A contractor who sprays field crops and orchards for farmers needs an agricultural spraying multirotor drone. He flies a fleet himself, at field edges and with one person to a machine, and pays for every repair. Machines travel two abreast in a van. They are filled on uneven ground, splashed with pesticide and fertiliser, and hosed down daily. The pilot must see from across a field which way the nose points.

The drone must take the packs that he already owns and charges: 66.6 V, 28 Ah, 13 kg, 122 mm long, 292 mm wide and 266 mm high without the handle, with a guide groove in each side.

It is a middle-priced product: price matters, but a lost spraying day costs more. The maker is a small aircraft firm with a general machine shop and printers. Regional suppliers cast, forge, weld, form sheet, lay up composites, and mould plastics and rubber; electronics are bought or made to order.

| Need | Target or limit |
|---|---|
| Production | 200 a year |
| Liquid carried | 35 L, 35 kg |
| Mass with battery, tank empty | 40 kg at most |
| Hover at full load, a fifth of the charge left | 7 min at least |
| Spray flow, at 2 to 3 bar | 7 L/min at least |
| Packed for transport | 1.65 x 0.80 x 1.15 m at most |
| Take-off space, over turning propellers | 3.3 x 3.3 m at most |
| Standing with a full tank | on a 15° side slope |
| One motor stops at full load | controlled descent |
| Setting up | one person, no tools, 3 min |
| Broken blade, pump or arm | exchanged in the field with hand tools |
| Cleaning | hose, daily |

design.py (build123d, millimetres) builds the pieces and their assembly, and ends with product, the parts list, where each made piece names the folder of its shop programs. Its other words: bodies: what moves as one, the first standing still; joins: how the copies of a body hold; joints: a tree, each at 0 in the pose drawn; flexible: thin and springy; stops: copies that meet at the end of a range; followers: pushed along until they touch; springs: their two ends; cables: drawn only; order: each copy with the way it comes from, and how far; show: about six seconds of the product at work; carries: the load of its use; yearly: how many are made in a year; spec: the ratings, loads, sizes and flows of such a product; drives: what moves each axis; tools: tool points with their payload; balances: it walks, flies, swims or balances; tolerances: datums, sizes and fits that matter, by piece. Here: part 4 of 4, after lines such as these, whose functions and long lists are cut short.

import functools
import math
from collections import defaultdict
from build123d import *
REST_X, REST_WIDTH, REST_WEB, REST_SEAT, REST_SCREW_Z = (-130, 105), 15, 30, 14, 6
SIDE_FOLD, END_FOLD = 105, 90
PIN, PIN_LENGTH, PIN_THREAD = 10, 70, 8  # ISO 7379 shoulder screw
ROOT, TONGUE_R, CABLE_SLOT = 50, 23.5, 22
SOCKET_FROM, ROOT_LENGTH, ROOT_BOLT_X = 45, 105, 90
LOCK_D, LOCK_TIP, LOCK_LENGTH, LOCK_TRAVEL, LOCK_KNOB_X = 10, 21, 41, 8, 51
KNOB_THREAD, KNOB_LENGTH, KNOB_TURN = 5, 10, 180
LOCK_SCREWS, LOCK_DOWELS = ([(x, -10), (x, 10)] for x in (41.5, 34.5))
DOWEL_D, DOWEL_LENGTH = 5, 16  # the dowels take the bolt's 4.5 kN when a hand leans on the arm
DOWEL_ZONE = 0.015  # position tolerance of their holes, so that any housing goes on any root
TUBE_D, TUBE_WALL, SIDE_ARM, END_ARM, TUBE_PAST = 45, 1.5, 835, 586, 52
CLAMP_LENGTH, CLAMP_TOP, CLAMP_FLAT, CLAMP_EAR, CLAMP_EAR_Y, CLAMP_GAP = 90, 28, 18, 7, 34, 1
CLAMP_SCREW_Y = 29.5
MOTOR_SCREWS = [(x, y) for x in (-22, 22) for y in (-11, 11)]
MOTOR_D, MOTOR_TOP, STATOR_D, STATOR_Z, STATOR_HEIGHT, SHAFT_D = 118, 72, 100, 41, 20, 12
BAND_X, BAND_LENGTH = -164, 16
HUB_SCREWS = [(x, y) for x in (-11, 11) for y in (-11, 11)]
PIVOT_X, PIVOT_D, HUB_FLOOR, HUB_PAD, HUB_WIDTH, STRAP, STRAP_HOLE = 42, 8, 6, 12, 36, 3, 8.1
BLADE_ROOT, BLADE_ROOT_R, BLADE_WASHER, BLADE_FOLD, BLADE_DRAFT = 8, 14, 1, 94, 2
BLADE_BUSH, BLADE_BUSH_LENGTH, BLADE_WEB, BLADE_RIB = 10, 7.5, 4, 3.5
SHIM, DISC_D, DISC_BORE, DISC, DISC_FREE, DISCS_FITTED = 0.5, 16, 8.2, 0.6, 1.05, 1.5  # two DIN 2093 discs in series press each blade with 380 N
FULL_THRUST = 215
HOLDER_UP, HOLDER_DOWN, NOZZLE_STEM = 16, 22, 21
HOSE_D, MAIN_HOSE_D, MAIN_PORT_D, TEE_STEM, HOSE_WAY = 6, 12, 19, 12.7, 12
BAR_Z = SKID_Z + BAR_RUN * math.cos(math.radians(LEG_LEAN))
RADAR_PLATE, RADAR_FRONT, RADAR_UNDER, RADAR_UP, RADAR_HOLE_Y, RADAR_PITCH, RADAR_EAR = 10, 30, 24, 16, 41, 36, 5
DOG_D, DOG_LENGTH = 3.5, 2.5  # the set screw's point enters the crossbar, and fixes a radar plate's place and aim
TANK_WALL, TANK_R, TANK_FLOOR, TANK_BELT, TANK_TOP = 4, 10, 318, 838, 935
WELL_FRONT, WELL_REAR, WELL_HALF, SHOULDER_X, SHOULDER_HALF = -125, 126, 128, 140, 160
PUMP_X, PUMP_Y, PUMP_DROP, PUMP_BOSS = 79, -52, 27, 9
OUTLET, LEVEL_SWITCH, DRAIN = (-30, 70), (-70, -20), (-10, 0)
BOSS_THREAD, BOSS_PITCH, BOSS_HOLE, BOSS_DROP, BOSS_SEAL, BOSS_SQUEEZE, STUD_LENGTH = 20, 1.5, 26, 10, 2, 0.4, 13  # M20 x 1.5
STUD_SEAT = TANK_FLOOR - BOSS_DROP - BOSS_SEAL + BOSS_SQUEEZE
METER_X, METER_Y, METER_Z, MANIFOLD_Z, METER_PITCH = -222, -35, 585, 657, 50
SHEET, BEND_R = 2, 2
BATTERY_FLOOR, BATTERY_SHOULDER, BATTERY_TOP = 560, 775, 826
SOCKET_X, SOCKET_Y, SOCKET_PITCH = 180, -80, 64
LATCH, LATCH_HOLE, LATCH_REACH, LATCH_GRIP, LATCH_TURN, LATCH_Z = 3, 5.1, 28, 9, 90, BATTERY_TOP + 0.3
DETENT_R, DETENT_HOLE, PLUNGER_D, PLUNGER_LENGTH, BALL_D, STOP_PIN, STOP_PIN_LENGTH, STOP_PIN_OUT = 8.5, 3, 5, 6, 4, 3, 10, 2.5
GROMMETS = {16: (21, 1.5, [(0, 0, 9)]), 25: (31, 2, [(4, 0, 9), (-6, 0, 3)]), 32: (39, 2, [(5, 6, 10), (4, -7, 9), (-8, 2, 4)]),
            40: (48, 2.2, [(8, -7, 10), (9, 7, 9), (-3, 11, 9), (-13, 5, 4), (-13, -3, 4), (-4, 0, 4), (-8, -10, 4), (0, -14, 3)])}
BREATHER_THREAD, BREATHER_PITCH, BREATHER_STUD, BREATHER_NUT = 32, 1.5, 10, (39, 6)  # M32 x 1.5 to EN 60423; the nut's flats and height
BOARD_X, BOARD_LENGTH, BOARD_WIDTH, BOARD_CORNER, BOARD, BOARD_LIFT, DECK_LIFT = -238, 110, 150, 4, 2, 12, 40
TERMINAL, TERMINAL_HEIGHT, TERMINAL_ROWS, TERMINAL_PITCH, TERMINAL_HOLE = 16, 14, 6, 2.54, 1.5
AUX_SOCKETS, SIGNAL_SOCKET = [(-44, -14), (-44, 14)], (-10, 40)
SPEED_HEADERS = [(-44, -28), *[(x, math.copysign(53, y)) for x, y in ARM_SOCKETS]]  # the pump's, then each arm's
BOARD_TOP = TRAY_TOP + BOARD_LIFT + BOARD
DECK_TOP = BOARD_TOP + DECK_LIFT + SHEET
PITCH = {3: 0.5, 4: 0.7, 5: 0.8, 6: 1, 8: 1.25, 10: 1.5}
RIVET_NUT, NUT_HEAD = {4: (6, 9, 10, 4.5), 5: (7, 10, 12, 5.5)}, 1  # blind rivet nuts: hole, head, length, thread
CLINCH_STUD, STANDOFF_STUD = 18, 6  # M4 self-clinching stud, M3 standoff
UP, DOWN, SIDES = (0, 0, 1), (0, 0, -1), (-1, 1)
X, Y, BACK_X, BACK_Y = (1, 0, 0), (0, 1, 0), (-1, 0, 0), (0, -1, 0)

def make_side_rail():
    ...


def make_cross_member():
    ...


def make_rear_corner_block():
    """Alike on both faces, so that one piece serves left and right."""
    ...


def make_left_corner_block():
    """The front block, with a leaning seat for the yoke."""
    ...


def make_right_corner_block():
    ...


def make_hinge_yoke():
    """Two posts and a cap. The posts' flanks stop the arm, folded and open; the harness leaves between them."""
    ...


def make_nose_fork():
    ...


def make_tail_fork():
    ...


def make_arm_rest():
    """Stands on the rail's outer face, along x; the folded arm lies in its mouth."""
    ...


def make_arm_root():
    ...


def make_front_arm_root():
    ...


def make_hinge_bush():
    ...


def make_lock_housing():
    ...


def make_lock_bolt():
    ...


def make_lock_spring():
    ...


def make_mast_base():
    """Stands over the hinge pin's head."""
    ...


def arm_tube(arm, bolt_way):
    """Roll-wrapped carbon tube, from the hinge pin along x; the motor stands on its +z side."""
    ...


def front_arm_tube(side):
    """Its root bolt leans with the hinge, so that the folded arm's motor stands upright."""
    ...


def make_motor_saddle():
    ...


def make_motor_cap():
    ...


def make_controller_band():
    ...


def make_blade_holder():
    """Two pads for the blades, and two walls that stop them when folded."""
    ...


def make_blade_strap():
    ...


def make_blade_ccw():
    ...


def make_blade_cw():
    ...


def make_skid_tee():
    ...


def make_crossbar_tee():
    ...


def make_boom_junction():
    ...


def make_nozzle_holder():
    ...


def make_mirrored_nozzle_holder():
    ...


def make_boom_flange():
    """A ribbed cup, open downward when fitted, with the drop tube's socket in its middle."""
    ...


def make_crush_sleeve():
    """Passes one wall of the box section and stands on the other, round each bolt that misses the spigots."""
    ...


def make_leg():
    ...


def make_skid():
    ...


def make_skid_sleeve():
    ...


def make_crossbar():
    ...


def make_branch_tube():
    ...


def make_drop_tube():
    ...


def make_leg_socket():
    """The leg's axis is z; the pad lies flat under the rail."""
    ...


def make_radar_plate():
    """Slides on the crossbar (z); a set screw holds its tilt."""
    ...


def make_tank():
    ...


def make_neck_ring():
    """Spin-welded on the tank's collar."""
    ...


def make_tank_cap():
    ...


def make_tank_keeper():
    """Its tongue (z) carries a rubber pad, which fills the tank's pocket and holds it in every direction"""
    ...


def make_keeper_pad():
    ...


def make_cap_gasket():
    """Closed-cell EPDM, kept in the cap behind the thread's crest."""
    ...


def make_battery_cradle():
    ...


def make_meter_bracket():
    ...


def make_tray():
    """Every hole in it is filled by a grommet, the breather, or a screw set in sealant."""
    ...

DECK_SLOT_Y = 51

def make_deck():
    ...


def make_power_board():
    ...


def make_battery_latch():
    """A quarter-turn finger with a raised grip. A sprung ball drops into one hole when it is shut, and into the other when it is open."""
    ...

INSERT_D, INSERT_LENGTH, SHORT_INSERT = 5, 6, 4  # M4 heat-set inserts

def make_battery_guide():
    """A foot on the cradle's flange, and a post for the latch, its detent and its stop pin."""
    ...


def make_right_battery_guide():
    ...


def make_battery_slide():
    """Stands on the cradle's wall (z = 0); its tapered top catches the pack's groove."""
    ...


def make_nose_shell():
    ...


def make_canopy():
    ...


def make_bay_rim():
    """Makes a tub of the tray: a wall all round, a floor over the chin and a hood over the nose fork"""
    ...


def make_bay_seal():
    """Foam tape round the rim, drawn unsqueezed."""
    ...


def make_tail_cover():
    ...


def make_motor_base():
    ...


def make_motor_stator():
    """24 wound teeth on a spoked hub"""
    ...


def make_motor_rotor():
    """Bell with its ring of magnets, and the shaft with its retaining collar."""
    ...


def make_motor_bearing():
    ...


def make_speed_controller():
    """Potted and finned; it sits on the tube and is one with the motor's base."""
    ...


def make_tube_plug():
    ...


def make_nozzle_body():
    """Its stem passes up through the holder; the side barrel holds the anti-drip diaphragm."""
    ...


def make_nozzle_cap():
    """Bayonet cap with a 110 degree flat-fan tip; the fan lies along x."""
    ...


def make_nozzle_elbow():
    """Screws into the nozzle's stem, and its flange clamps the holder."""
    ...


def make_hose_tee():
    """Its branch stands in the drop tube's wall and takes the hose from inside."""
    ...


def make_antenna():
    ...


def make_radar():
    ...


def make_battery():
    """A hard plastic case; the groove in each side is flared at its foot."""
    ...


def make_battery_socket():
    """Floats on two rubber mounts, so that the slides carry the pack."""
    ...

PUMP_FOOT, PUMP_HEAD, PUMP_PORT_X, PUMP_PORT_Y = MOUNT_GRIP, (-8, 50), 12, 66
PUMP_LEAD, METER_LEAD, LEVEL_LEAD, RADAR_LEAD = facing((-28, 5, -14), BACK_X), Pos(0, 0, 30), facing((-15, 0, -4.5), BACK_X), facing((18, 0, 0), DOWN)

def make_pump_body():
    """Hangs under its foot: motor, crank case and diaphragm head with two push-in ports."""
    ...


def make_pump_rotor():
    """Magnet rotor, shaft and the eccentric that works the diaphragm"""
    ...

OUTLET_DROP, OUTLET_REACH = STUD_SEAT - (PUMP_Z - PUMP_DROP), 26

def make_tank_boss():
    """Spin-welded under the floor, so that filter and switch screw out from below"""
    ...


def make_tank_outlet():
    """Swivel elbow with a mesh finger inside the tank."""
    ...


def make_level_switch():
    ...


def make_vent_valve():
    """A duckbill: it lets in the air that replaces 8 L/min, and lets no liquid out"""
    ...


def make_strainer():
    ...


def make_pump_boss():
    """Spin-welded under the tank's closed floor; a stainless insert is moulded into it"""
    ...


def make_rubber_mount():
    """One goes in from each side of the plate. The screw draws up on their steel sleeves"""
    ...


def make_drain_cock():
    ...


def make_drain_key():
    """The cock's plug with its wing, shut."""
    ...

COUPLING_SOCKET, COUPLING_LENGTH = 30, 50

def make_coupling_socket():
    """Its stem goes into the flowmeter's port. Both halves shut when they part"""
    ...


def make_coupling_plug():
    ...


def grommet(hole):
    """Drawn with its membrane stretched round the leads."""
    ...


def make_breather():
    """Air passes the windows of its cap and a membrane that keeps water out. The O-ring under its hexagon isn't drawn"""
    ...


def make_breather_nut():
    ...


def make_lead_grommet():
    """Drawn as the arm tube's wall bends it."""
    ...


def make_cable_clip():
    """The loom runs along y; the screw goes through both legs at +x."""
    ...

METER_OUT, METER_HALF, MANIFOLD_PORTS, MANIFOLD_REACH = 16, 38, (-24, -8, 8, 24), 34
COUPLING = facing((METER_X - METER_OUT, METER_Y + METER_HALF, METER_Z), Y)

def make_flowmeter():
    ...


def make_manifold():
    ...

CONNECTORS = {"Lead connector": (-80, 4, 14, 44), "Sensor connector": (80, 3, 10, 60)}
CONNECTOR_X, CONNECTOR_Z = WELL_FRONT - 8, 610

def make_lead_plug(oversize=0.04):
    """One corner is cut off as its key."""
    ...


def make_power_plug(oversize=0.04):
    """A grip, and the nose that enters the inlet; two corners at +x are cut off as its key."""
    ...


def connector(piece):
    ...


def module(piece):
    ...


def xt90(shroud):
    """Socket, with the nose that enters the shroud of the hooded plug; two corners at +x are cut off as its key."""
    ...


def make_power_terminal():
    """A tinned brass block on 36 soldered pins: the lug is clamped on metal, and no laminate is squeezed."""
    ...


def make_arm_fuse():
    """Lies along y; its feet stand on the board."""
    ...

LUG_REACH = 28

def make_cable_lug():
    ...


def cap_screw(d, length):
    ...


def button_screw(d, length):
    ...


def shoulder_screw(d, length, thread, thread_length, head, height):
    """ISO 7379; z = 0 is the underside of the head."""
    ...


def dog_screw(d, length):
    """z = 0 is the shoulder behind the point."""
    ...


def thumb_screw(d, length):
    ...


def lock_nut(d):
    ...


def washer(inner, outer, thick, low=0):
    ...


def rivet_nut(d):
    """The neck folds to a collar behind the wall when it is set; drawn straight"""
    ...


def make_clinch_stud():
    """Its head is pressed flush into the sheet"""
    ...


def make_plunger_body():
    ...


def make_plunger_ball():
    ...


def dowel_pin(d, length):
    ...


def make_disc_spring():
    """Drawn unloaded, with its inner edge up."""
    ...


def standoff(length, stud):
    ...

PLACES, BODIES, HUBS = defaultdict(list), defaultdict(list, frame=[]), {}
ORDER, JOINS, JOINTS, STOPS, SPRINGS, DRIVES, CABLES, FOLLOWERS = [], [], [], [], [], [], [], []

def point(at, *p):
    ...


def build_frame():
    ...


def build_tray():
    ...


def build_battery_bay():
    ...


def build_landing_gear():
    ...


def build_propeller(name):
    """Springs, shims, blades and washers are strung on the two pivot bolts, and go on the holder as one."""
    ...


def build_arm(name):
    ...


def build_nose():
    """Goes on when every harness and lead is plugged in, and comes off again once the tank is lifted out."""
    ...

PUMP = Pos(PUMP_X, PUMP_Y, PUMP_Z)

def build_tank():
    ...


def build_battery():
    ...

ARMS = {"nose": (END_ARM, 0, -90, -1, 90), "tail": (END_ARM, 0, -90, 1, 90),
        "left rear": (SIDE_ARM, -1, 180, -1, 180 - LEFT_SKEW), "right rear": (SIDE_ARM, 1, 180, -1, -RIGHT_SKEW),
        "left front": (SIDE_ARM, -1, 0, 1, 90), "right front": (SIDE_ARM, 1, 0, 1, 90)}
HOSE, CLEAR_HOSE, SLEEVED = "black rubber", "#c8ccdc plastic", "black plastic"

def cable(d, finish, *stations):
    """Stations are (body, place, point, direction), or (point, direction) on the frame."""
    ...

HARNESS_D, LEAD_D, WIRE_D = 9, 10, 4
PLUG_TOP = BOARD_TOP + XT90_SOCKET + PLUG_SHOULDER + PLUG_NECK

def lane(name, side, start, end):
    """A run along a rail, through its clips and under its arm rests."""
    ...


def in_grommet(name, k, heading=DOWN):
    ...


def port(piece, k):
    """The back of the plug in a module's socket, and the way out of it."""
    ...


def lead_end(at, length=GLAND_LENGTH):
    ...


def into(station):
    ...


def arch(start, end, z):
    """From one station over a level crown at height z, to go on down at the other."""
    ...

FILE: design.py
def wire_frame():
    for s, name, lug, colour in zip(SIDES, ("left rear", "right rear"), PLACES["Cable lug"], ("red rubber", "black rubber")):
        cable(LEAD_D, colour, ((SOCKET_X - 15, SOCKET_Y + s * 12, BATTERY_FLOOR - 17), BACK_X), ((136, SOCKET_Y + s * 14, 580), UP), ((138, s * 118, 664), (0, s, 0.7)),
              *lane("battery", s, *REST_X[::-1]), ((-167, s * 135, 686), (-0.4, -s, 0.2)), *in_grommet(name, 0, UP), ("frame", lug, (LUG_REACH, 0, 5.3), BACK_X))
    pump_plug, module_plug = [((BOARD_X + x, y, BOARD_TOP + 11), UP) for x, y in AUX_SOCKETS]
    (x, y), *headers = SPEED_HEADERS
    cable(2, "white plastic", ((BOARD_X + x, y, BOARD_TOP + 6), UP), ((BOARD_X + x, y - 8, BOARD_TOP + 25), (0, -1, 0.5)))  # the signal pairs leave their sleeves
    for x, y in headers:
        s = math.copysign(1, y)
        cable(2, "white plastic", ((BOARD_X + x, y, BOARD_TOP + 6), UP), ((BOARD_X + x, s * (DECK_SLOT_Y + 1), DECK_TOP), UP), ((BOARD_X + x, y + s * 6, PLUG_TOP + 1.5), (0, s, 0.8)))
    cable(WIRE_D, SLEEVED, module_plug, ((-268, 30, 778), (1, 0.4, 0)), ((-215, 30, 774), X), ((-188, 58, 784), (0.6, 0, 1)), into(port("Power module", 1)))
    for a, b in ((port("Power module", 0), port("Flight controller", 2)), (port("Receiver", 0), port("Flight controller", 0))):
        cable(3, SLEEVED, a, (((a[0][0] + b[0][0]) / 2, -52, DECK_TOP + 12), (b[0][0] - a[0][0], 0, 0)), into(b))
    cable(3, SLEEVED, port("RTK module", 2), ((-233, -80, 812), (0, 1, 0.2)), into(port("Flight controller", 1)))
    cable(3, SLEEVED, port("Flight controller", 3), ((-240, DECK_SLOT_Y, DECK_TOP - 1), DOWN), ((BOARD_X + SIGNAL_SOCKET[0], SIGNAL_SOCKET[1], BOARD_TOP + 8), DOWN))
    cable(3, SLEEVED, port("Flight controller", 4), ((-210, 54, 830), UP), ((-245, 80, 846), (-1, 0.7, 0)), into(port("CAN hub", 0)))

    def from_hub(k):
        out = in_grommet("right rear", 2 + k)
        return [*arch(port("CAN hub", 6 - k), out[0], 772 + 5 * k), *out]

    front_radar, rear_radar, terrain = (into(lead_end(at * RADAR_LEAD)) for at in PLACES["Obstacle radar"] + PLACES["Terrain radar"])
    for k, end in ((1, rear_radar), (2, terrain)):
        cable(WIRE_D, SLEEVED, *from_hub(k), ((-182, 140, 680), (0.7, 1, 0)), *lane("radar", 1, REST_X[0], 150), ((208, 158, 620), (0, 0.27, -1)), ((210, 196, 450), (0, 0.2, -1)),
              ((210, 120, BAR_Z + 12), BACK_Y), ((198, RADAR_HOLE_Y, BAR_Z + 26), BACK_Y), ((222, 6, BAR_Z + 30), (1, -0.4, 0)), end)
    cable(WIRE_D, SLEEVED, *from_hub(3), ((-208, 150, 620), (0, 0.27, -1)), ((-210, 196, 450), (0, 0.2, -1)), ((-214, 120, BAR_Z + 10), BACK_Y), ((-198, RADAR_HOLE_Y, BAR_Z + 26), BACK_Y), front_radar)
    cable(WIRE_D, SLEEVED, *from_hub(4), ((METER_X - 25, METER_Y + 70, 630), (-1, -1, -0.7)), ((METER_X - 56, METER_Y + 20, METER_Z + 8), (0, -1, -0.5)), into(lead_end(PLACES["Flowmeter"][0] * METER_LEAD)))
    pump_link, level_link = ([((CONNECTOR_X, y, CONNECTOR_Z - s * length / 2), DOWN) for s in SIDES] for y, _, _, length in CONNECTORS.values())
    cable(3, "white plastic", *from_hub(5), *level_link, ((WELL_FRONT - 4, 10, TANK_FLOOR + 10), DOWN), into(lead_end(PLACES["Level switch"][0] * LEVEL_LEAD)))
    cable(WIRE_D, "white plastic", pump_plug, ((-288, -30, 776), (-0.6, -1, 0)), ((-294, -62, 778), BACK_Y), ((-225, -82, 776), (1, -0.2, 0)), *in_grommet("left rear", 2), *pump_link,
          ((WELL_FRONT - 4, -88, TANK_FLOOR + 12), DOWN), ((-90, -70, TANK_FLOOR - 12), X), into(lead_end(PUMP * PUMP_LEAD)))
    low = STUD_SEAT - OUTLET_DROP
    cable(MAIN_HOSE_D, CLEAR_HOSE, ((OUTLET[0] + OUTLET_REACH, OUTLET[1], low), X), ("frame", PUMP, (-PUMP_PORT_X, PUMP_PORT_Y, -PUMP_DROP), BACK_Y))
    cable(MAIN_HOSE_D, CLEAR_HOSE, ("frame", PUMP, (PUMP_PORT_X, PUMP_PORT_Y, -PUMP_DROP), Y), ((20, 106, low), BACK_X), ((-90, 80, low + 6), (-1, -0.4, 0.2)), ((WELL_FRONT - 9, 55, 350), UP),
          ((WELL_FRONT - 9, 58, 410), (0, 0.3, 1)), ((WELL_FRONT - 9, 106, 470), (0, 0.3, 1)), ((WELL_FRONT - 12, 106, 540), (-0.1, 0, 1)),
          ((-190, 102, METER_Z), (-1, -0.15, 0)), into(lead_end(COUPLING, COUPLING_LENGTH)))
    cable(MAIN_HOSE_D, CLEAR_HOSE, ((METER_X - METER_OUT, METER_Y - METER_HALF, METER_Z), BACK_Y), ((METER_X - METER_OUT, METER_Y - METER_HALF - 36, (METER_Z + MANIFOLD_Z) / 2), UP),
          ((METER_X - METER_OUT, METER_Y - METER_HALF, MANIFOLD_Z), Y))


build_frame()
build_tray()
build_battery_bay()
build_landing_gear()
for arm_name in ARMS:
    build_arm(arm_name)
build_nose()
build_tank()
for arm_name in reversed(ARMS):
    build_propeller(arm_name)
build_battery()
wire_frame()


def copies(piece, shape):
    return [at * shape for at in PLACES[piece]]


if __name__ == "__main__":
    assembly = Compound(children=[
        *copies("Side rail", make_side_rail()),  # Side rail
        *copies("Cross member", make_cross_member()),  # Cross member
        *copies("Crush sleeve", make_crush_sleeve()),  # Crush sleeve
        *copies("Left corner block", make_left_corner_block()),  # Left corner block
        *copies("Right corner block", make_right_corner_block()),  # Right corner block
        *copies("Rear corner block", make_rear_corner_block()),  # Rear corner block
        *copies("Hinge yoke", make_hinge_yoke()),  # Hinge yoke
        *copies("Nose fork", make_nose_fork()),  # Nose fork
        *copies("Tail fork", make_tail_fork()),  # Tail fork
        *copies("Arm rest", make_arm_rest()),  # Arm rest
        *copies("Arm root", make_arm_root()),  # Arm root
        *copies("Front arm root", make_front_arm_root()),  # Front arm root
        *copies("Hinge bush", make_hinge_bush()),  # Hinge bush
        *copies("Lock housing", make_lock_housing()),  # Lock housing
        *copies("Lock bolt", make_lock_bolt()),  # Lock bolt
        *copies("Lock spring", make_lock_spring()),  # Lock spring
        *copies("Mast base", make_mast_base()),  # Mast base
        *copies("Motor saddle", make_motor_saddle()),  # Motor saddle
        *copies("Motor cap", make_motor_cap()),  # Motor cap
        *copies("Controller band", make_controller_band()),  # Controller band
        *copies("Blade holder", make_blade_holder()),  # Blade holder
        *copies("Blade strap", make_blade_strap()),  # Blade strap
        *copies("Blade CCW", make_blade_ccw()),  # Blade CCW
        *copies("Blade CW", make_blade_cw()),  # Blade CW
        *copies("Boom flange", make_boom_flange()),  # Boom flange
        *copies("Drop tube", make_drop_tube()),  # Drop tube
        *copies("Branch tube", make_branch_tube()),  # Branch tube
        *copies("Boom junction", make_boom_junction()),  # Boom junction
        *copies("Nozzle holder", make_nozzle_holder()),  # Nozzle holder
        *copies("Mirrored nozzle holder", make_mirrored_nozzle_holder()),  # Mirrored nozzle holder
        *copies("Leg", make_leg()),  # Leg
        *copies("Leg socket", make_leg_socket()),  # Leg socket
        *copies("Skid", make_skid()),  # Skid
        *copies("Skid tee", make_skid_tee()),  # Skid tee
        *copies("Skid sleeve", make_skid_sleeve()),  # Skid sleeve
        *copies("Crossbar", make_crossbar()),  # Crossbar
        *copies("Crossbar tee", make_crossbar_tee()),  # Crossbar tee
        *copies("Radar plate", make_radar_plate()),  # Radar plate
        *copies("Tank", make_tank()),  # Tank
        *copies("Neck ring", make_neck_ring()),  # Neck ring
        *copies("Tank cap", make_tank_cap()),  # Tank cap
        *copies("Cap gasket", make_cap_gasket()),  # Cap gasket
        *copies("Tank keeper", make_tank_keeper()),  # Tank keeper
        *copies("Keeper pad", make_keeper_pad()),  # Keeper pad
        *copies("Meter bracket", make_meter_bracket()),  # Meter bracket
        *copies("Battery cradle", make_battery_cradle()),  # Battery cradle
        *copies("Battery guide", make_battery_guide()),  # Battery guide
        *copies("Right battery guide", make_right_battery_guide()),  # Right battery guide
        *copies("Battery slide", make_battery_slide()),  # Battery slide
        *copies("Battery latch", make_battery_latch()),  # Battery latch
        *copies("Tray", make_tray()),  # Tray
        *copies("Bay rim", make_bay_rim()),  # Bay rim
        *copies("Deck", make_deck()),  # Deck
        *copies("Power board", make_power_board()),  # Power board
        *copies("Nose shell", make_nose_shell()),  # Nose shell
        *copies("Canopy", make_canopy()),  # Canopy
        *copies("Tail cover", make_tail_cover()),  # Tail cover
        *copies("Side arm tube", arm_tube(SIDE_ARM, Y)),  # Side arm tube
        *copies("Left front arm tube", front_arm_tube(-1)),  # Left front arm tube
        *copies("Right front arm tube", front_arm_tube(1)),  # Right front arm tube
        *copies("End arm tube", arm_tube(END_ARM, UP)),  # End arm tube
        *copies("Tube plug", make_tube_plug()),  # Tube plug
        *copies("Motor base", make_motor_base()),  # Motor base
        *copies("Motor stator", make_motor_stator()),  # Motor stator
        *copies("Motor rotor", make_motor_rotor()),  # Motor rotor
        *copies("Motor bearing", make_motor_bearing()),  # Motor bearing
        *copies("Speed controller", make_speed_controller()),  # Speed controller
        *copies("Nozzle body", make_nozzle_body()),  # Nozzle body
        *copies("Nozzle cap", make_nozzle_cap()),  # Nozzle cap
        *copies("Nozzle elbow", make_nozzle_elbow()),  # Nozzle elbow
        *copies("Hose tee", make_hose_tee()),  # Hose tee
        *copies("Pump body", make_pump_body()),  # Pump body
        *copies("Pump rotor", make_pump_rotor()),  # Pump rotor
        *copies("Tank boss", make_tank_boss()),  # Tank boss
        *copies("Boss seal", washer(BOSS_THREAD + 0.2, 28, BOSS_SEAL)),  # Boss seal
        *copies("Tank outlet", make_tank_outlet()),  # Tank outlet
        *copies("Level switch", make_level_switch()),  # Level switch
        *copies("Vent valve", make_vent_valve()),  # Vent valve
        *copies("Strainer", make_strainer()),  # Strainer
        *copies("Pump boss", make_pump_boss()),  # Pump boss
        *copies("Rubber mount", make_rubber_mount()),  # Rubber mount
        *copies("Drain cock", make_drain_cock()),  # Drain cock
        *copies("Drain key", make_drain_key()),  # Drain key
        *copies("Coupling socket", make_coupling_socket()),  # Coupling socket
        *copies("Coupling plug", make_coupling_plug()),  # Coupling plug
        *copies("Flowmeter", make_flowmeter()),  # Flowmeter
        *copies("Manifold", make_manifold()),  # Manifold
        *copies("Battery", make_battery()),  # Battery
        *copies("Battery socket", make_battery_socket()),  # Battery socket
        *copies("Cable lug", make_cable_lug()),  # Cable lug
        *copies("Power terminal", make_power_terminal()),  # Power terminal
        *copies("Arm fuse", make_arm_fuse()),  # Arm fuse
        *copies("Lead plug", make_lead_plug()),  # Lead plug
        *copies("Power plug", make_power_plug()),  # Power plug
        *copies("Lead connector", connector("Lead connector")),  # Lead connector
        *copies("Sensor connector", connector("Sensor connector")),  # Sensor connector
        *copies("Arm socket", xt90(shroud=False)),  # Arm socket
        *copies("Arm plug", xt90(shroud=True)),  # Arm plug
        *copies("Flight controller", module("Flight controller")),  # Flight controller
        *copies("Power module", module("Power module")),  # Power module
        *copies("Receiver", module("Receiver")),  # Receiver
        *copies("CAN hub", module("CAN hub")),  # CAN hub
        *copies("RTK module", module("RTK module")),  # RTK module
        *copies("Antenna", make_antenna()),  # Antenna
        *copies("Obstacle radar", make_radar()),  # Obstacle radar
        *copies("Terrain radar", make_radar()),  # Terrain radar
        *copies("Hinge pin", shoulder_screw(PIN, PIN_LENGTH, PIN_THREAD, 13, 16, 7)),  # Hinge pin
        *copies("Blade pivot", shoulder_screw(PIVOT_D, 16, 6, 9, 13, 4.5)),  # Blade pivot
        *copies("Lock knob", thumb_screw(KNOB_THREAD, KNOB_LENGTH)),  # Lock knob
        *copies("Latch pivot", shoulder_screw(5, LATCH + 0.6, 4, 6, 11, 3)),  # Latch pivot
        *copies("Blade washer", washer(8.4, 24, BLADE_WASHER)),  # Blade washer
        *copies("Blade shim", washer(8.4, 24, SHIM)),  # Blade shim
        *copies("Disc spring", make_disc_spring()),  # Disc spring
        *copies("Dowel", dowel_pin(DOWEL_D, DOWEL_LENGTH)),  # Dowel
        *copies("Stop pin", dowel_pin(STOP_PIN, STOP_PIN_LENGTH)),  # Stop pin
        *copies("Plunger body", make_plunger_body()),  # Plunger body
        *copies("Plunger ball", make_plunger_ball()),  # Plunger ball
        *copies("Blade bush", washer(PIVOT_D + 0.04, BLADE_BUSH + 0.06, BLADE_BUSH_LENGTH, -BLADE_BUSH_LENGTH / 2)),  # Blade bush
        *copies("Clinch stud M4", make_clinch_stud()),  # Clinch stud M4
        *copies("Bay seal", make_bay_seal()),  # Bay seal
        *copies("Breather", make_breather()),  # Breather
        *copies("Breather nut", make_breather_nut()),  # Breather nut
        *copies("Lead grommet", make_lead_grommet()),  # Lead grommet
        *copies("Cable clip", make_cable_clip()),  # Cable clip
        *copies("Grommet 16", grommet(16)),  # Grommet 16
        *copies("Grommet 25", grommet(25)),  # Grommet 25
        *copies("Grommet 32", grommet(32)),  # Grommet 32
        *copies("Grommet 40", grommet(40)),  # Grommet 40
        *copies("Rivet nut M4", rivet_nut(4)),  # Rivet nut M4
        *copies("Rivet nut M5", rivet_nut(5)),  # Rivet nut M5
        *copies("Standoff M3x12", standoff(BOARD_LIFT, STANDOFF_STUD)),  # Standoff M3x12
        *copies("Standoff M3x40", standoff(DECK_LIFT, 0)),  # Standoff M3x40
        *copies("Insert M4", washer(4, 5, INSERT_LENGTH, -INSERT_LENGTH)),  # Insert M4
        *copies("Short insert M4", washer(4, 5, SHORT_INSERT, -SHORT_INSERT)),  # Short insert M4
        *copies("Insert M6", washer(6, 7, 8, -8)),  # Insert M6
        *copies("Washer M8", washer(8.4, 16, 1.6)),  # Washer M8
        *copies("Spring washer M8", washer(8.4, 18, 2)),  # Spring washer M8
        *copies("Wide washer M4", washer(4.3, 12, 1)),  # Wide washer M4
        *copies("Wide washer M5", washer(5.3, 15, 1.2)),  # Wide washer M5
        *copies("Wave washer M5", washer(5.3, 11, 0.5)),  # Wave washer M5
        *copies("Screw M6x55", cap_screw(6, 55)),  # Screw M6x55
        *copies("Lock nut M6", lock_nut(6)),  # Lock nut M6
        *copies("Screw M4x25", cap_screw(4, 25)),  # Screw M4x25
        *copies("Button screw M5x16", button_screw(5, 16)),  # Button screw M5x16
        *copies("Screw M4x10", cap_screw(4, 10)),  # Screw M4x10
        *copies("Lock nut M4", lock_nut(4)),  # Lock nut M4
        *copies("Button screw M4x12", button_screw(4, 12)),  # Button screw M4x12
        *copies("Button screw M3x6", button_screw(3, 6)),  # Button screw M3x6
        *copies("Screw M8x12", cap_screw(8, 12)),  # Screw M8x12
        *copies("Screw M5x40", cap_screw(5, 40)),  # Screw M5x40
        *copies("Lock nut M5", lock_nut(5)),  # Lock nut M5
        *copies("Screw M5x45", cap_screw(5, 45)),  # Screw M5x45
        *copies("Button screw M4x10", button_screw(4, 10)),  # Button screw M4x10
        *copies("Dog screw", dog_screw(5, 16)),  # Dog screw
        *copies("Screw M4x12", cap_screw(4, 12)),  # Screw M4x12
        *copies("Screw M4x30", cap_screw(4, 30)),  # Screw M4x30
        *copies("Screw M4x35", cap_screw(4, 35)),  # Screw M4x35
        *copies("Screw M4x40", cap_screw(4, 40)),  # Screw M4x40
        *copies("Button screw M4x8", button_screw(4, 8)),  # Button screw M4x8
        *copies("Thumb screw M4x16", thumb_screw(4, 16)),  # Thumb screw M4x16
        *copies("Screw M5x60", cap_screw(5, 60)),  # Screw M5x60
        *copies("Screw M4x16", cap_screw(4, 16)),  # Screw M4x16
        *copies("Lock nut M8", lock_nut(8)),  # Lock nut M8
        *copies("Screw M4x20", cap_screw(4, 20)),  # Screw M4x20
        *copies("Screw M5x75", cap_screw(5, 75)),  # Screw M5x75
        *copies("Screw M3x10", cap_screw(3, 10)),  # Screw M3x10
    ])


def made(folder, material, finish):
    return {"folder": folder, "material": material, "finish": finish}


def bought(name, material, finish, grams, *threads):
    return {"bought": name, "material": material, "finish": finish, "grams": grams, **({"threads": list(threads)} if threads else {})}


def thread(male, d, start, end, pitch=None):
    return {"male": male, "d": d, "pitch": pitch or PITCH[d], "from": list(start), "to": list(end)}


ALLOY, PROFILE, PLATE, NYLON = "aluminium 6061-T6", "aluminium 6063-T6", "aluminium 5052-H32", "PA6-GF30"
ANODISED, BLACK = "#1b1b1d anodised aluminium", "black plastic"
MOTOR = "brushless outrunner motor 10020, 60 KV, 75 V 2200 W, 4200 W peak, with potted 18S 80 A speed controller"
NOZZLE = "spray nozzle body with anti-drip valve and bayonet cap, flat fan 110-025"
ELBOW = "flanged push-in swivel elbow M10x1 with thread sealant, 6 mm tube, 10 bar"
DIAPHRAGM_PUMP = "brushless motor 75 V 120 W with driver and diaphragm pump head, 8 L/min, bypass at 4 bar, 12 mm push-in ports"
CARBON = "roll-wrapped carbon fibre tube 45 x 42, cut to {} and drilled"
DRAIN_COCK = "quarter-turn drain cock M20x1.5, 10 mm bore, EPDM seats"
DRY_COUPLING = "double shut-off quick coupling, 12 mm push-in, 8 bar"
PLUNGER = "press-in spring plunger 5 x 6 with 4 mm ball, 5 to 9 N, stainless"
TANK_STUD = thread(True, BOSS_THREAD, (0, 0, 0), (0, 0, STUD_LENGTH), BOSS_PITCH)

product = {
    "name": "Six-rotor 35 L agricultural spraying drone",
    "yearly": 200,
    "pieces": {
        "Side rail": made("side_rail", ALLOY, ANODISED),
        "Cross member": made("cross_member", ALLOY, ANODISED),
        "Crush sleeve": made("crush_sleeve", ALLOY, "aluminium"),
        "Left corner block": made("left_corner_block", ALLOY, ANODISED),
        "Right corner block": made("right_corner_block", ALLOY, ANODISED),
        "Rear corner block": made("rear_corner_block", ALLOY, ANODISED),
        "Hinge yoke": made("hinge_yoke", ALLOY, ANODISED),
        "Nose fork": made("nose_fork", ALLOY, ANODISED),
        "Tail fork": made("tail_fork", ALLOY, ANODISED),
        "Arm rest": made("arm_rest", "acetal (POM)", BLACK),
        "Arm root": made("arm_root", ALLOY, ANODISED),
        "Front arm root": made("front_arm_root", ALLOY, ANODISED),
        "Hinge bush": made("hinge_bush", "phosphor bronze", "bronze"),
        "Lock housing": made("lock_housing", ALLOY, ANODISED),
        "Lock bolt": made("lock_bolt", "stainless steel 420", "stainless steel"),
        "Lock spring": made("lock_spring", "stainless steel 304", "stainless steel"),
        "Mast base": made("mast_base", "PA12", BLACK),
        "Motor saddle": made("motor_saddle", PROFILE, ANODISED),
        "Motor cap": made("motor_cap", PROFILE, ANODISED),
        "Controller band": made("controller_band", ALLOY, ANODISED),
        "Blade holder": made("blade_holder", ALLOY, ANODISED),
        "Blade strap": made("blade_strap", ALLOY, ANODISED),
        "Blade CCW": made("blade_ccw", NYLON, "#2b2b2d plastic"),
        "Blade CW": made("blade_cw", NYLON, "#2b2b2d plastic"),
        "Boom flange": made("boom_flange", NYLON, BLACK),
        "Drop tube": made("drop_tube", ALLOY, ANODISED),
        "Branch tube": made("branch_tube", ALLOY, ANODISED),
        "Boom junction": made("boom_junction", "PA12", BLACK),
        "Nozzle holder": made("nozzle_holder", "PA12", BLACK),
        "Mirrored nozzle holder": made("mirrored_nozzle_holder", "PA12", BLACK),
        "Leg": made("leg", ALLOY, ANODISED),
        "Leg socket": made("leg_socket", ALLOY, ANODISED),
        "Skid": made("skid", ALLOY, ANODISED),
        "Skid tee": made("skid_tee", NYLON, BLACK),
        "Skid sleeve": made("skid_sleeve", "foam", "#303032 rubber"),
        "Crossbar": made("crossbar", ALLOY, ANODISED),
        "Crossbar tee": made("crossbar_tee", "PA12", BLACK),
        "Radar plate": made("radar_plate", ALLOY, ANODISED),
        "Tank": made("tank", "HDPE", "white plastic"),
        "Neck ring": made("neck_ring", "HDPE", "white plastic"),
        "Tank cap": made("tank_cap", "PP", "#2a2a2c plastic"),
        "Cap gasket": made("cap_gasket", "foam", "black rubber"),
        "Tank keeper": made("tank_keeper", ALLOY, ANODISED),
        "Keeper pad": made("keeper_pad", "rubber EPDM", "black rubber"),
        "Meter bracket": made("meter_bracket", PLATE, ANODISED),
        "Battery cradle": made("battery_cradle", PLATE, ANODISED),
        "Battery guide": made("battery_guide", "acetal (POM)", BLACK),
        "Right battery guide": made("right_battery_guide", "acetal (POM)", BLACK),
        "Battery slide": made("battery_slide", "acetal (POM)", BLACK),
        "Battery latch": made("battery_latch", ALLOY, ANODISED),
        "Tray": made("tray", PLATE, ANODISED),
        "Bay rim": made("bay_rim", "PBT-GF30", BLACK),
        "Deck": made("deck", PLATE, ANODISED),
        "Power board": made("power_board", "FR4", "black"),
        "Nose shell": made("nose_shell", "ASA", "#1c1c1e plastic"),
        "Canopy": made("canopy", "ASA", "#d8202c plastic"),
        "Tail cover": made("tail_cover", "ASA", "#8c8c90 plastic"),
        **{f"{kind} arm tube": bought(CARBON.format(SIDE_ARM + TUBE_PAST - SOCKET_FROM) + holes, "carbon fibre", "#222224 plastic", 268)
           for kind, holes in (("Side", ""), ("Left front", ", left hand"), ("Right front", ", right hand"))},
        "End arm tube": bought(CARBON.format(END_ARM + TUBE_PAST - SOCKET_FROM), "carbon fibre", "#222224 plastic", 190),
        "Tube plug": bought("ribbed tube end plug for tube dia. 45 x 1.5", "LDPE", BLACK, 14),
        "Motor base": bought(MOTOR, "aluminium", ANODISED, 110, *[thread(False, 4, (x, y, CLAMP_TOP), (x, y, CLAMP_TOP + 9)) for x, y in MOTOR_SCREWS]),
        "Motor stator": bought(MOTOR, "electrical steel and copper", "copper", 480),
        "Motor rotor": bought(MOTOR, "aluminium, steel and magnets", ANODISED, 330, *[thread(False, 4, (x, y, MOTOR_TOP), (x, y, MOTOR_TOP - 8.5)) for x, y in HUB_SCREWS]),
        "Motor bearing": bought(MOTOR, "bearing steel", "steel", 11),
        "Speed controller": bought(MOTOR, "aluminium", ANODISED, 230, *[thread(False, 4, (BAND_X, s * CLAMP_SCREW_Y, 0.5), (BAND_X, s * CLAMP_SCREW_Y, 11)) for s in SIDES]),
        "Nozzle body": bought(NOZZLE, "acetal", BLACK, 34, thread(False, 10, (0, 0, HOLDER_UP - 0.5), (0, 0, HOLDER_UP - 10), 1)),
        "Nozzle cap": bought(NOZZLE, "acetal", "#2e8b2e plastic", 8),
        "Nozzle elbow": bought(ELBOW, "brass", "brass", 26, thread(True, 10, (0, 0, 0), (0, 0, -8), 1)),
        "Hose tee": bought("push-in union tee, 6 mm tube, 10 bar", "acetal", BLACK, 7),
        "Pump body": bought(DIAPHRAGM_PUMP, "PA6-GF30", BLACK, 380),
        "Pump rotor": bought(DIAPHRAGM_PUMP, "steel", "steel", 90),
        "Tank boss": bought("spin-weld tank boss M20x1.5", "HDPE", "white plastic", 8, thread(False, BOSS_THREAD, (0, 0, -BOSS_DROP), (0, 0, TANK_WALL), BOSS_PITCH)),
        "Boss seal": bought("flat sealing washer 20 x 28 x 2, EPDM", "rubber EPDM", "black rubber", 1),
        "Tank outlet": bought("swivel tank elbow M20x1.5 with 50 mesh filter, 12 mm push-in", "PP", "white plastic", 25, TANK_STUD),
        "Level switch": bought("liquid level switch 5 V, M20x1.5", "PP", "white plastic", 15, TANK_STUD),
        "Vent valve": bought("duckbill vent valve for a 6 mm hole, EPDM", "rubber EPDM", "black rubber", 0.5),
        "Strainer": bought("filler strainer basket 105", "PP", "white plastic", 25),
        "Pump boss": bought("blind spin-weld boss with M4 insert", "HDPE", "white plastic", 3, thread(False, 4, (0, 0, PUMP_BOSS), (0, 0, 1))),
        "Rubber mount": bought("flanged rubber isolating bush with steel sleeve, M4, for an 8 mm hole", "rubber EPDM", "black rubber", 0.6),
        "Drain cock": bought(DRAIN_COCK, "PP", "white plastic", 20, TANK_STUD),
        "Drain key": bought(DRAIN_COCK, "PP", "white plastic", 5),
        "Coupling socket": bought(DRY_COUPLING, "acetal", BLACK, 14),
        "Coupling plug": bought(DRY_COUPLING, "acetal", BLACK, 9),
        "Flowmeter": bought("turbine flowmeter 0.5 to 10 L/min, 5 V, 12 mm push-in", "acetal", BLACK, 55),
        "Manifold": bought("push-in manifold, 12 mm to 4 x 6 mm, 10 bar", "acetal", BLACK, 45),
        "Battery": bought("lithium polymer smart battery 18S 28 Ah, 66.6 V, in a hard plastic case, with protection board, thermistor and power button", "lithium cells in a case", "#c4c4c8 plastic", 13000),
        "Battery socket": bought("blind-mate battery socket 100 V, 200 A, 400 A peak, anti-spark", "PA6-GF30 V0", BLACK, 90),
        "Cable lug": bought("tubular cable lug 25 mm2, M8", "copper", "tin", 12),
        "Power terminal": bought("board power terminal 16 x 16, 36 pins, M8, 350 A", "brass", "tin", 27, thread(False, 8, (0, 0, TERMINAL_HEIGHT), (0, 0, 3))),
        "Lead plug": bought("keyed latching signal plug, 50 V 3 A", "PA6", "white plastic", 0.6),
        "Power plug": bought("XT60 cable plug, 500 V, 30 A", "PA6", "yellow plastic", 3.5),
        "Lead connector": bought("keyed in-line connector pair, 3 poles, IP67, 125 V 5 A", "PA6", BLACK, 9),

        "Sensor connector": bought("in-line sensor connector pair, size M8 to IEC 61076-2-104, 4 poles, IP67, 30 V 3 A", "PA6", BLACK, 8),
        "Arm fuse": bought("telecom fuse 10 x 38 with solder pins, fast, 60 A, 170 V DC", "glass-fibre tube and copper", "white plastic", 10),
        "Arm socket": bought("XT90 board socket, 500 V, 45 A, 90 A peak", "PA6", "yellow plastic", 7),
        "Arm plug": bought("XT90 cable plug with hood, 500 V, 45 A, 90 A peak", "PA6", "yellow plastic", 8),
        "Flight controller": bought("agricultural flight controller with IMU and barometer, 5 V 5 W", "aluminium", ANODISED, 87),
        "Power module": bought("power module 100 V to 5 V and 12 V, 40 W", "aluminium", ANODISED, 41),
        "Receiver": bought("2.4 GHz control and telemetry receiver, 5 V 2 W", "ABS", "dark grey plastic", 22),
        "CAN hub": bought("CAN and sensor hub, 12 V 1 W, four CAN ports, flowmeter and level inputs with their own supply", "aluminium", ANODISED, 45),
        "RTK module": bought("dual-antenna RTK GNSS receiver, 12 V 3 W", "aluminium", ANODISED, 95),
        "Antenna": bought("helical GNSS antenna 27 x 43, 5 V, M6 stud", "ASA", BLACK, 20, thread(True, 6, (0, 0, 0), (0, 0, -8))),
        "Obstacle radar": bought("24 GHz obstacle radar, 12 V 2 W, CAN", "PBT", "#333335 plastic", 110),
        "Terrain radar": bought("24 GHz terrain radar, 12 V 2 W, CAN", "PBT", "#333335 plastic", 110),
        "Hinge pin": bought("shoulder screw 10 x 70, M8, ISO 7379, 12.9, zinc flake", "alloy steel 12.9", "zinc steel", 58, thread(True, PIN_THREAD, (0, 0, -PIN_LENGTH), (0, 0, -PIN_LENGTH - 13))),
        "Blade pivot": bought("low-head propeller bolt, shoulder 8 x 16, M6 x 9", "alloy steel 12.9", "blackened steel", 12, thread(True, 6, (0, 0, -16), (0, 0, -25))),
        "Lock knob": bought("knurled thumb screw DIN 464 M5x10, with nylon patch", "stainless steel", "blackened steel", 15, thread(True, KNOB_THREAD, (0, 0, 0), (0, 0, -KNOB_LENGTH))),
        "Thumb screw M4x16": bought("knurled thumb screw DIN 464 M4x16, with nylon patch", "stainless steel", "blackened steel", 9, thread(True, 4, (0, 0, 0), (0, 0, -16))),
        "Dog screw": bought("dog-point set screw ISO 4028 M5x16", "stainless steel A2", "blackened steel", 2, thread(True, 5, (0, 0, 16 - DOG_LENGTH), (0, 0, 0))),
        "Plunger body": bought(PLUNGER, "stainless steel", "stainless steel", 0.5),
        "Plunger ball": bought(PLUNGER, "stainless steel", "stainless steel", 0.3),
        "Stop pin": {"bought": f"ISO2338 {STOP_PIN}x{STOP_PIN_LENGTH}"},
        "Blade bush": bought("wrapped bronze plain bush 8 x 10 x 7.5", "bronze", "bronze", 1.8),
        "Latch pivot": bought("low shoulder screw 5 x 3.6, M4, stainless", "stainless steel", "blackened steel", 3, thread(True, 4, (0, 0, -LATCH - 0.6), (0, 0, -LATCH - 6.6))),
        "Blade washer": bought("acetal thrust washer 8.4 x 24 x 1", "acetal", BLACK, 0.6),
        "Blade shim": bought("shim washer 8.4 x 24 x 0.5, stainless", "stainless spring steel", "stainless steel", 1.5),
        "Disc spring": {**bought("disc spring DIN 2093 B, 16 x 8.2 x 0.6, 410 N, stainless", "stainless spring steel", "stainless steel", 0.7), "flexible": True},
        "Dowel": {"bought": f"ISO2338 {DOWEL_D}x{DOWEL_LENGTH}"},
        "Clinch stud M4": bought("flush-head self-clinching stud M4x18", "stainless steel", "stainless steel", 1.8, thread(True, 4, (0, 0, -SHEET), (0, 0, -CLINCH_STUD))),
        "Bay seal": bought("self-adhesive closed-cell EPDM foam sealing tape 9 x 3, cut to length", "foam", "black rubber", 4),
        "Breather": bought("screw-in ePTFE membrane vent M32x1.5 with O-ring, IP67, 16 L/min at 12 mbar", "PC", BLACK, 14,
                           thread(True, BREATHER_THREAD, (0, 0, 0), (0, 0, BREATHER_STUD), BREATHER_PITCH)),
        "Breather nut": bought("gland lock nut M32x1.5", "PA6", BLACK, 4, thread(False, BREATHER_THREAD, (0, 0, 0), (0, 0, BREATHER_NUT[1]), BREATHER_PITCH)),
        "Lead grommet": {**bought("rubber grommet for an 18 mm hole, 18 x 13, 1.5 mm panel", "rubber EPDM", "black rubber", 1.2), "flexible": True},
        "Cable clip": bought("nylon P-clip 25 mm, 12 wide, M5, black", "PA6", BLACK, 2.4),
        **{f"Grommet {d}": {**bought(f"rubber membrane grommet for a {d} mm hole, IP67, 2 mm panel", "rubber EPDM", "black rubber", round(d * d / 220)), "flexible": True}
           for d in GROMMETS},
        **{f"Rivet nut M{d}": bought(f"blind rivet nut M{d}, flat head, sheet 0.5-3, steel", "zinc steel", "zinc steel", grams, thread(False, d, (0, 0, threaded - length), (0, 0, -length)))
           for (d, (_, _, length, threaded)), grams in zip(RIVET_NUT.items(), (1.4, 2.1))},
        "Standoff M3x12": bought("hexagon standoff M3 x 12, male and female", "brass", "brass", 2, thread(False, 3, (0, 0, 0), (0, 0, 7)), thread(True, 3, (0, 0, BOARD_LIFT), (0, 0, BOARD_LIFT + STANDOFF_STUD))),
        "Standoff M3x40": bought("hexagon standoff M3 x 40", "brass", "brass", 8, thread(False, 3, (0, 0, 0), (0, 0, 7)), thread(False, 3, (0, 0, DECK_LIFT), (0, 0, DECK_LIFT - 7))),
        "Insert M4": {"bought": f"INSERT M4x{INSERT_LENGTH}"},
        "Short insert M4": {"bought": f"INSERT M4x{SHORT_INSERT}"},
        "Insert M6": {"bought": "INSERT M6x8"},
        "Washer M8": {"bought": "ISO7089 M8"},
        "Spring washer M8": bought("conical spring washer DIN 6796 M8, drawn pressed flat", "stainless spring steel", "stainless steel", 3),
        "Wide washer M4": bought("large washer ISO 7093 M4", "stainless steel A2", "stainless steel", 0.8),
        "Wide washer M5": bought("large washer ISO 7093 M5", "stainless steel A2", "stainless steel", 1.5),
        "Wave washer M5": {"bought": "DIN137 M5"},
        **{piece: {"bought": f"{standard} {piece.rpartition(' ')[2]}", "material": "stainless steel A2", "finish": "blackened steel"} for piece in PLACES
           for kind, standard in (("Screw", "ISO4762"), ("Button screw", "ISO7380"), ("Lock nut", "ISO10511")) if piece.startswith(kind)},
    },
    "tolerances": {piece: {"features": [{"at": [x, y, z], "size": "H7", "position": DOWEL_ZONE} for x, y in LOCK_DOWELS]}
                   for piece, z in (("Arm root", (ROOT - DOWEL_LENGTH / 2) / 2), ("Front arm root", (ROOT - DOWEL_LENGTH / 2) / 2), ("Lock housing", DOWEL_LENGTH / 4))},
    "bodies": dict(BODIES),
    "joins": JOINS,
    "joints": JOINTS,
    "stops": STOPS,
    "springs": SPRINGS,
    "followers": FOLLOWERS,
    "drives": DRIVES,
    "tools": [{"on": "Tank-1", "at": [0, 0, 620], "payload_kg": 35}],
    "balances": True,
    # Battery rail, 66.6 V (75.6 V full), 170 A in loaded hover and 380 A for seconds: battery, socket, two 25 mm2 leads, M8 terminals, varnished power board.
    #   Each speed controller, 28 to 32 A in hover and 70 A at most: fast 60 A fuse, XT90 and its arm's harness (two 12 AWG cores and a throttle pair), whose plug is soldered on after threading.
    #   Pump driver, 2 A: fused outlet and the pump lead, which also has its speed wire. Power module, 0.6 A: fused outlet, its lead and an XT60. These fuses break 1500 A.
    # 5 V rail, 3 A, from the power module: flight controller and receiver. The controller's seven outputs go to the board's signal socket.
    # 12 V rail, 2 A, from the power module through the controller's CAN ports: RTK module with two antennas, and the CAN hub,
    #   which feeds and reads three radars, and from its own 5 V regulator the flowmeter and the level switch.
    # There are no brakes, encoders or stop button: the pilot disarms by radio, and the battery's own switch cuts all drives.
    # Pump, radars and sensors have moulded-on leads. The loom's cable ties aren't drawn
    "cables": CABLES,
    "order": ORDER,
    "show": [{"move": {f"{arm} knob": KNOB_TURN for arm in ARMS}, "seconds": 0.2},
             {"move": {f"{arm} lock": LOCK_TRAVEL for arm in ARMS}, "seconds": 0.3},
             {"move": {"left front fold": SIDE_FOLD, "right front fold": SIDE_FOLD}, "seconds": 0.9},
             {"move": {"left rear fold": SIDE_FOLD, "right rear fold": SIDE_FOLD}, "seconds": 0.9},
             {"move": {"nose fold": END_FOLD, "tail fold": END_FOLD}, "seconds": 0.7},
             {"move": {f"{arm} lock": 0 for arm in ARMS}, "seconds": 0.3},
             {"move": {f"{arm} knob": 0 for arm in ARMS}, "seconds": 0.2},
             {"move": {f"{arm} blade {k}": BLADE_FOLD for arm in ARMS for k in (1, 2)}, "seconds": 0.8},
             {"move": {"pump": 2160, **{f"{arm} rotor": 1440 for arm in ARMS}}, "seconds": 3, "steady": True}],
    "carries": [{"on": ["Tank-1"], "newtons": 350}],
    "spec": {"grams": 40000,
             "volts": 66.6, "watts": 11300,
             "loads": [{"on": "Blade holder-1", "newtons": FULL_THRUST, "way": list(UP)}],
             "flows": [{"of": "water", "bar": 3, "in": point(PUMP, PUMP_PORT_X, PUMP_PORT_Y - 4, -PUMP_DROP), "out": point(PLACES["Nozzle cap"][0], 0, 0, -HOLDER_DOWN - 52), "bore": 1.2}]},
}
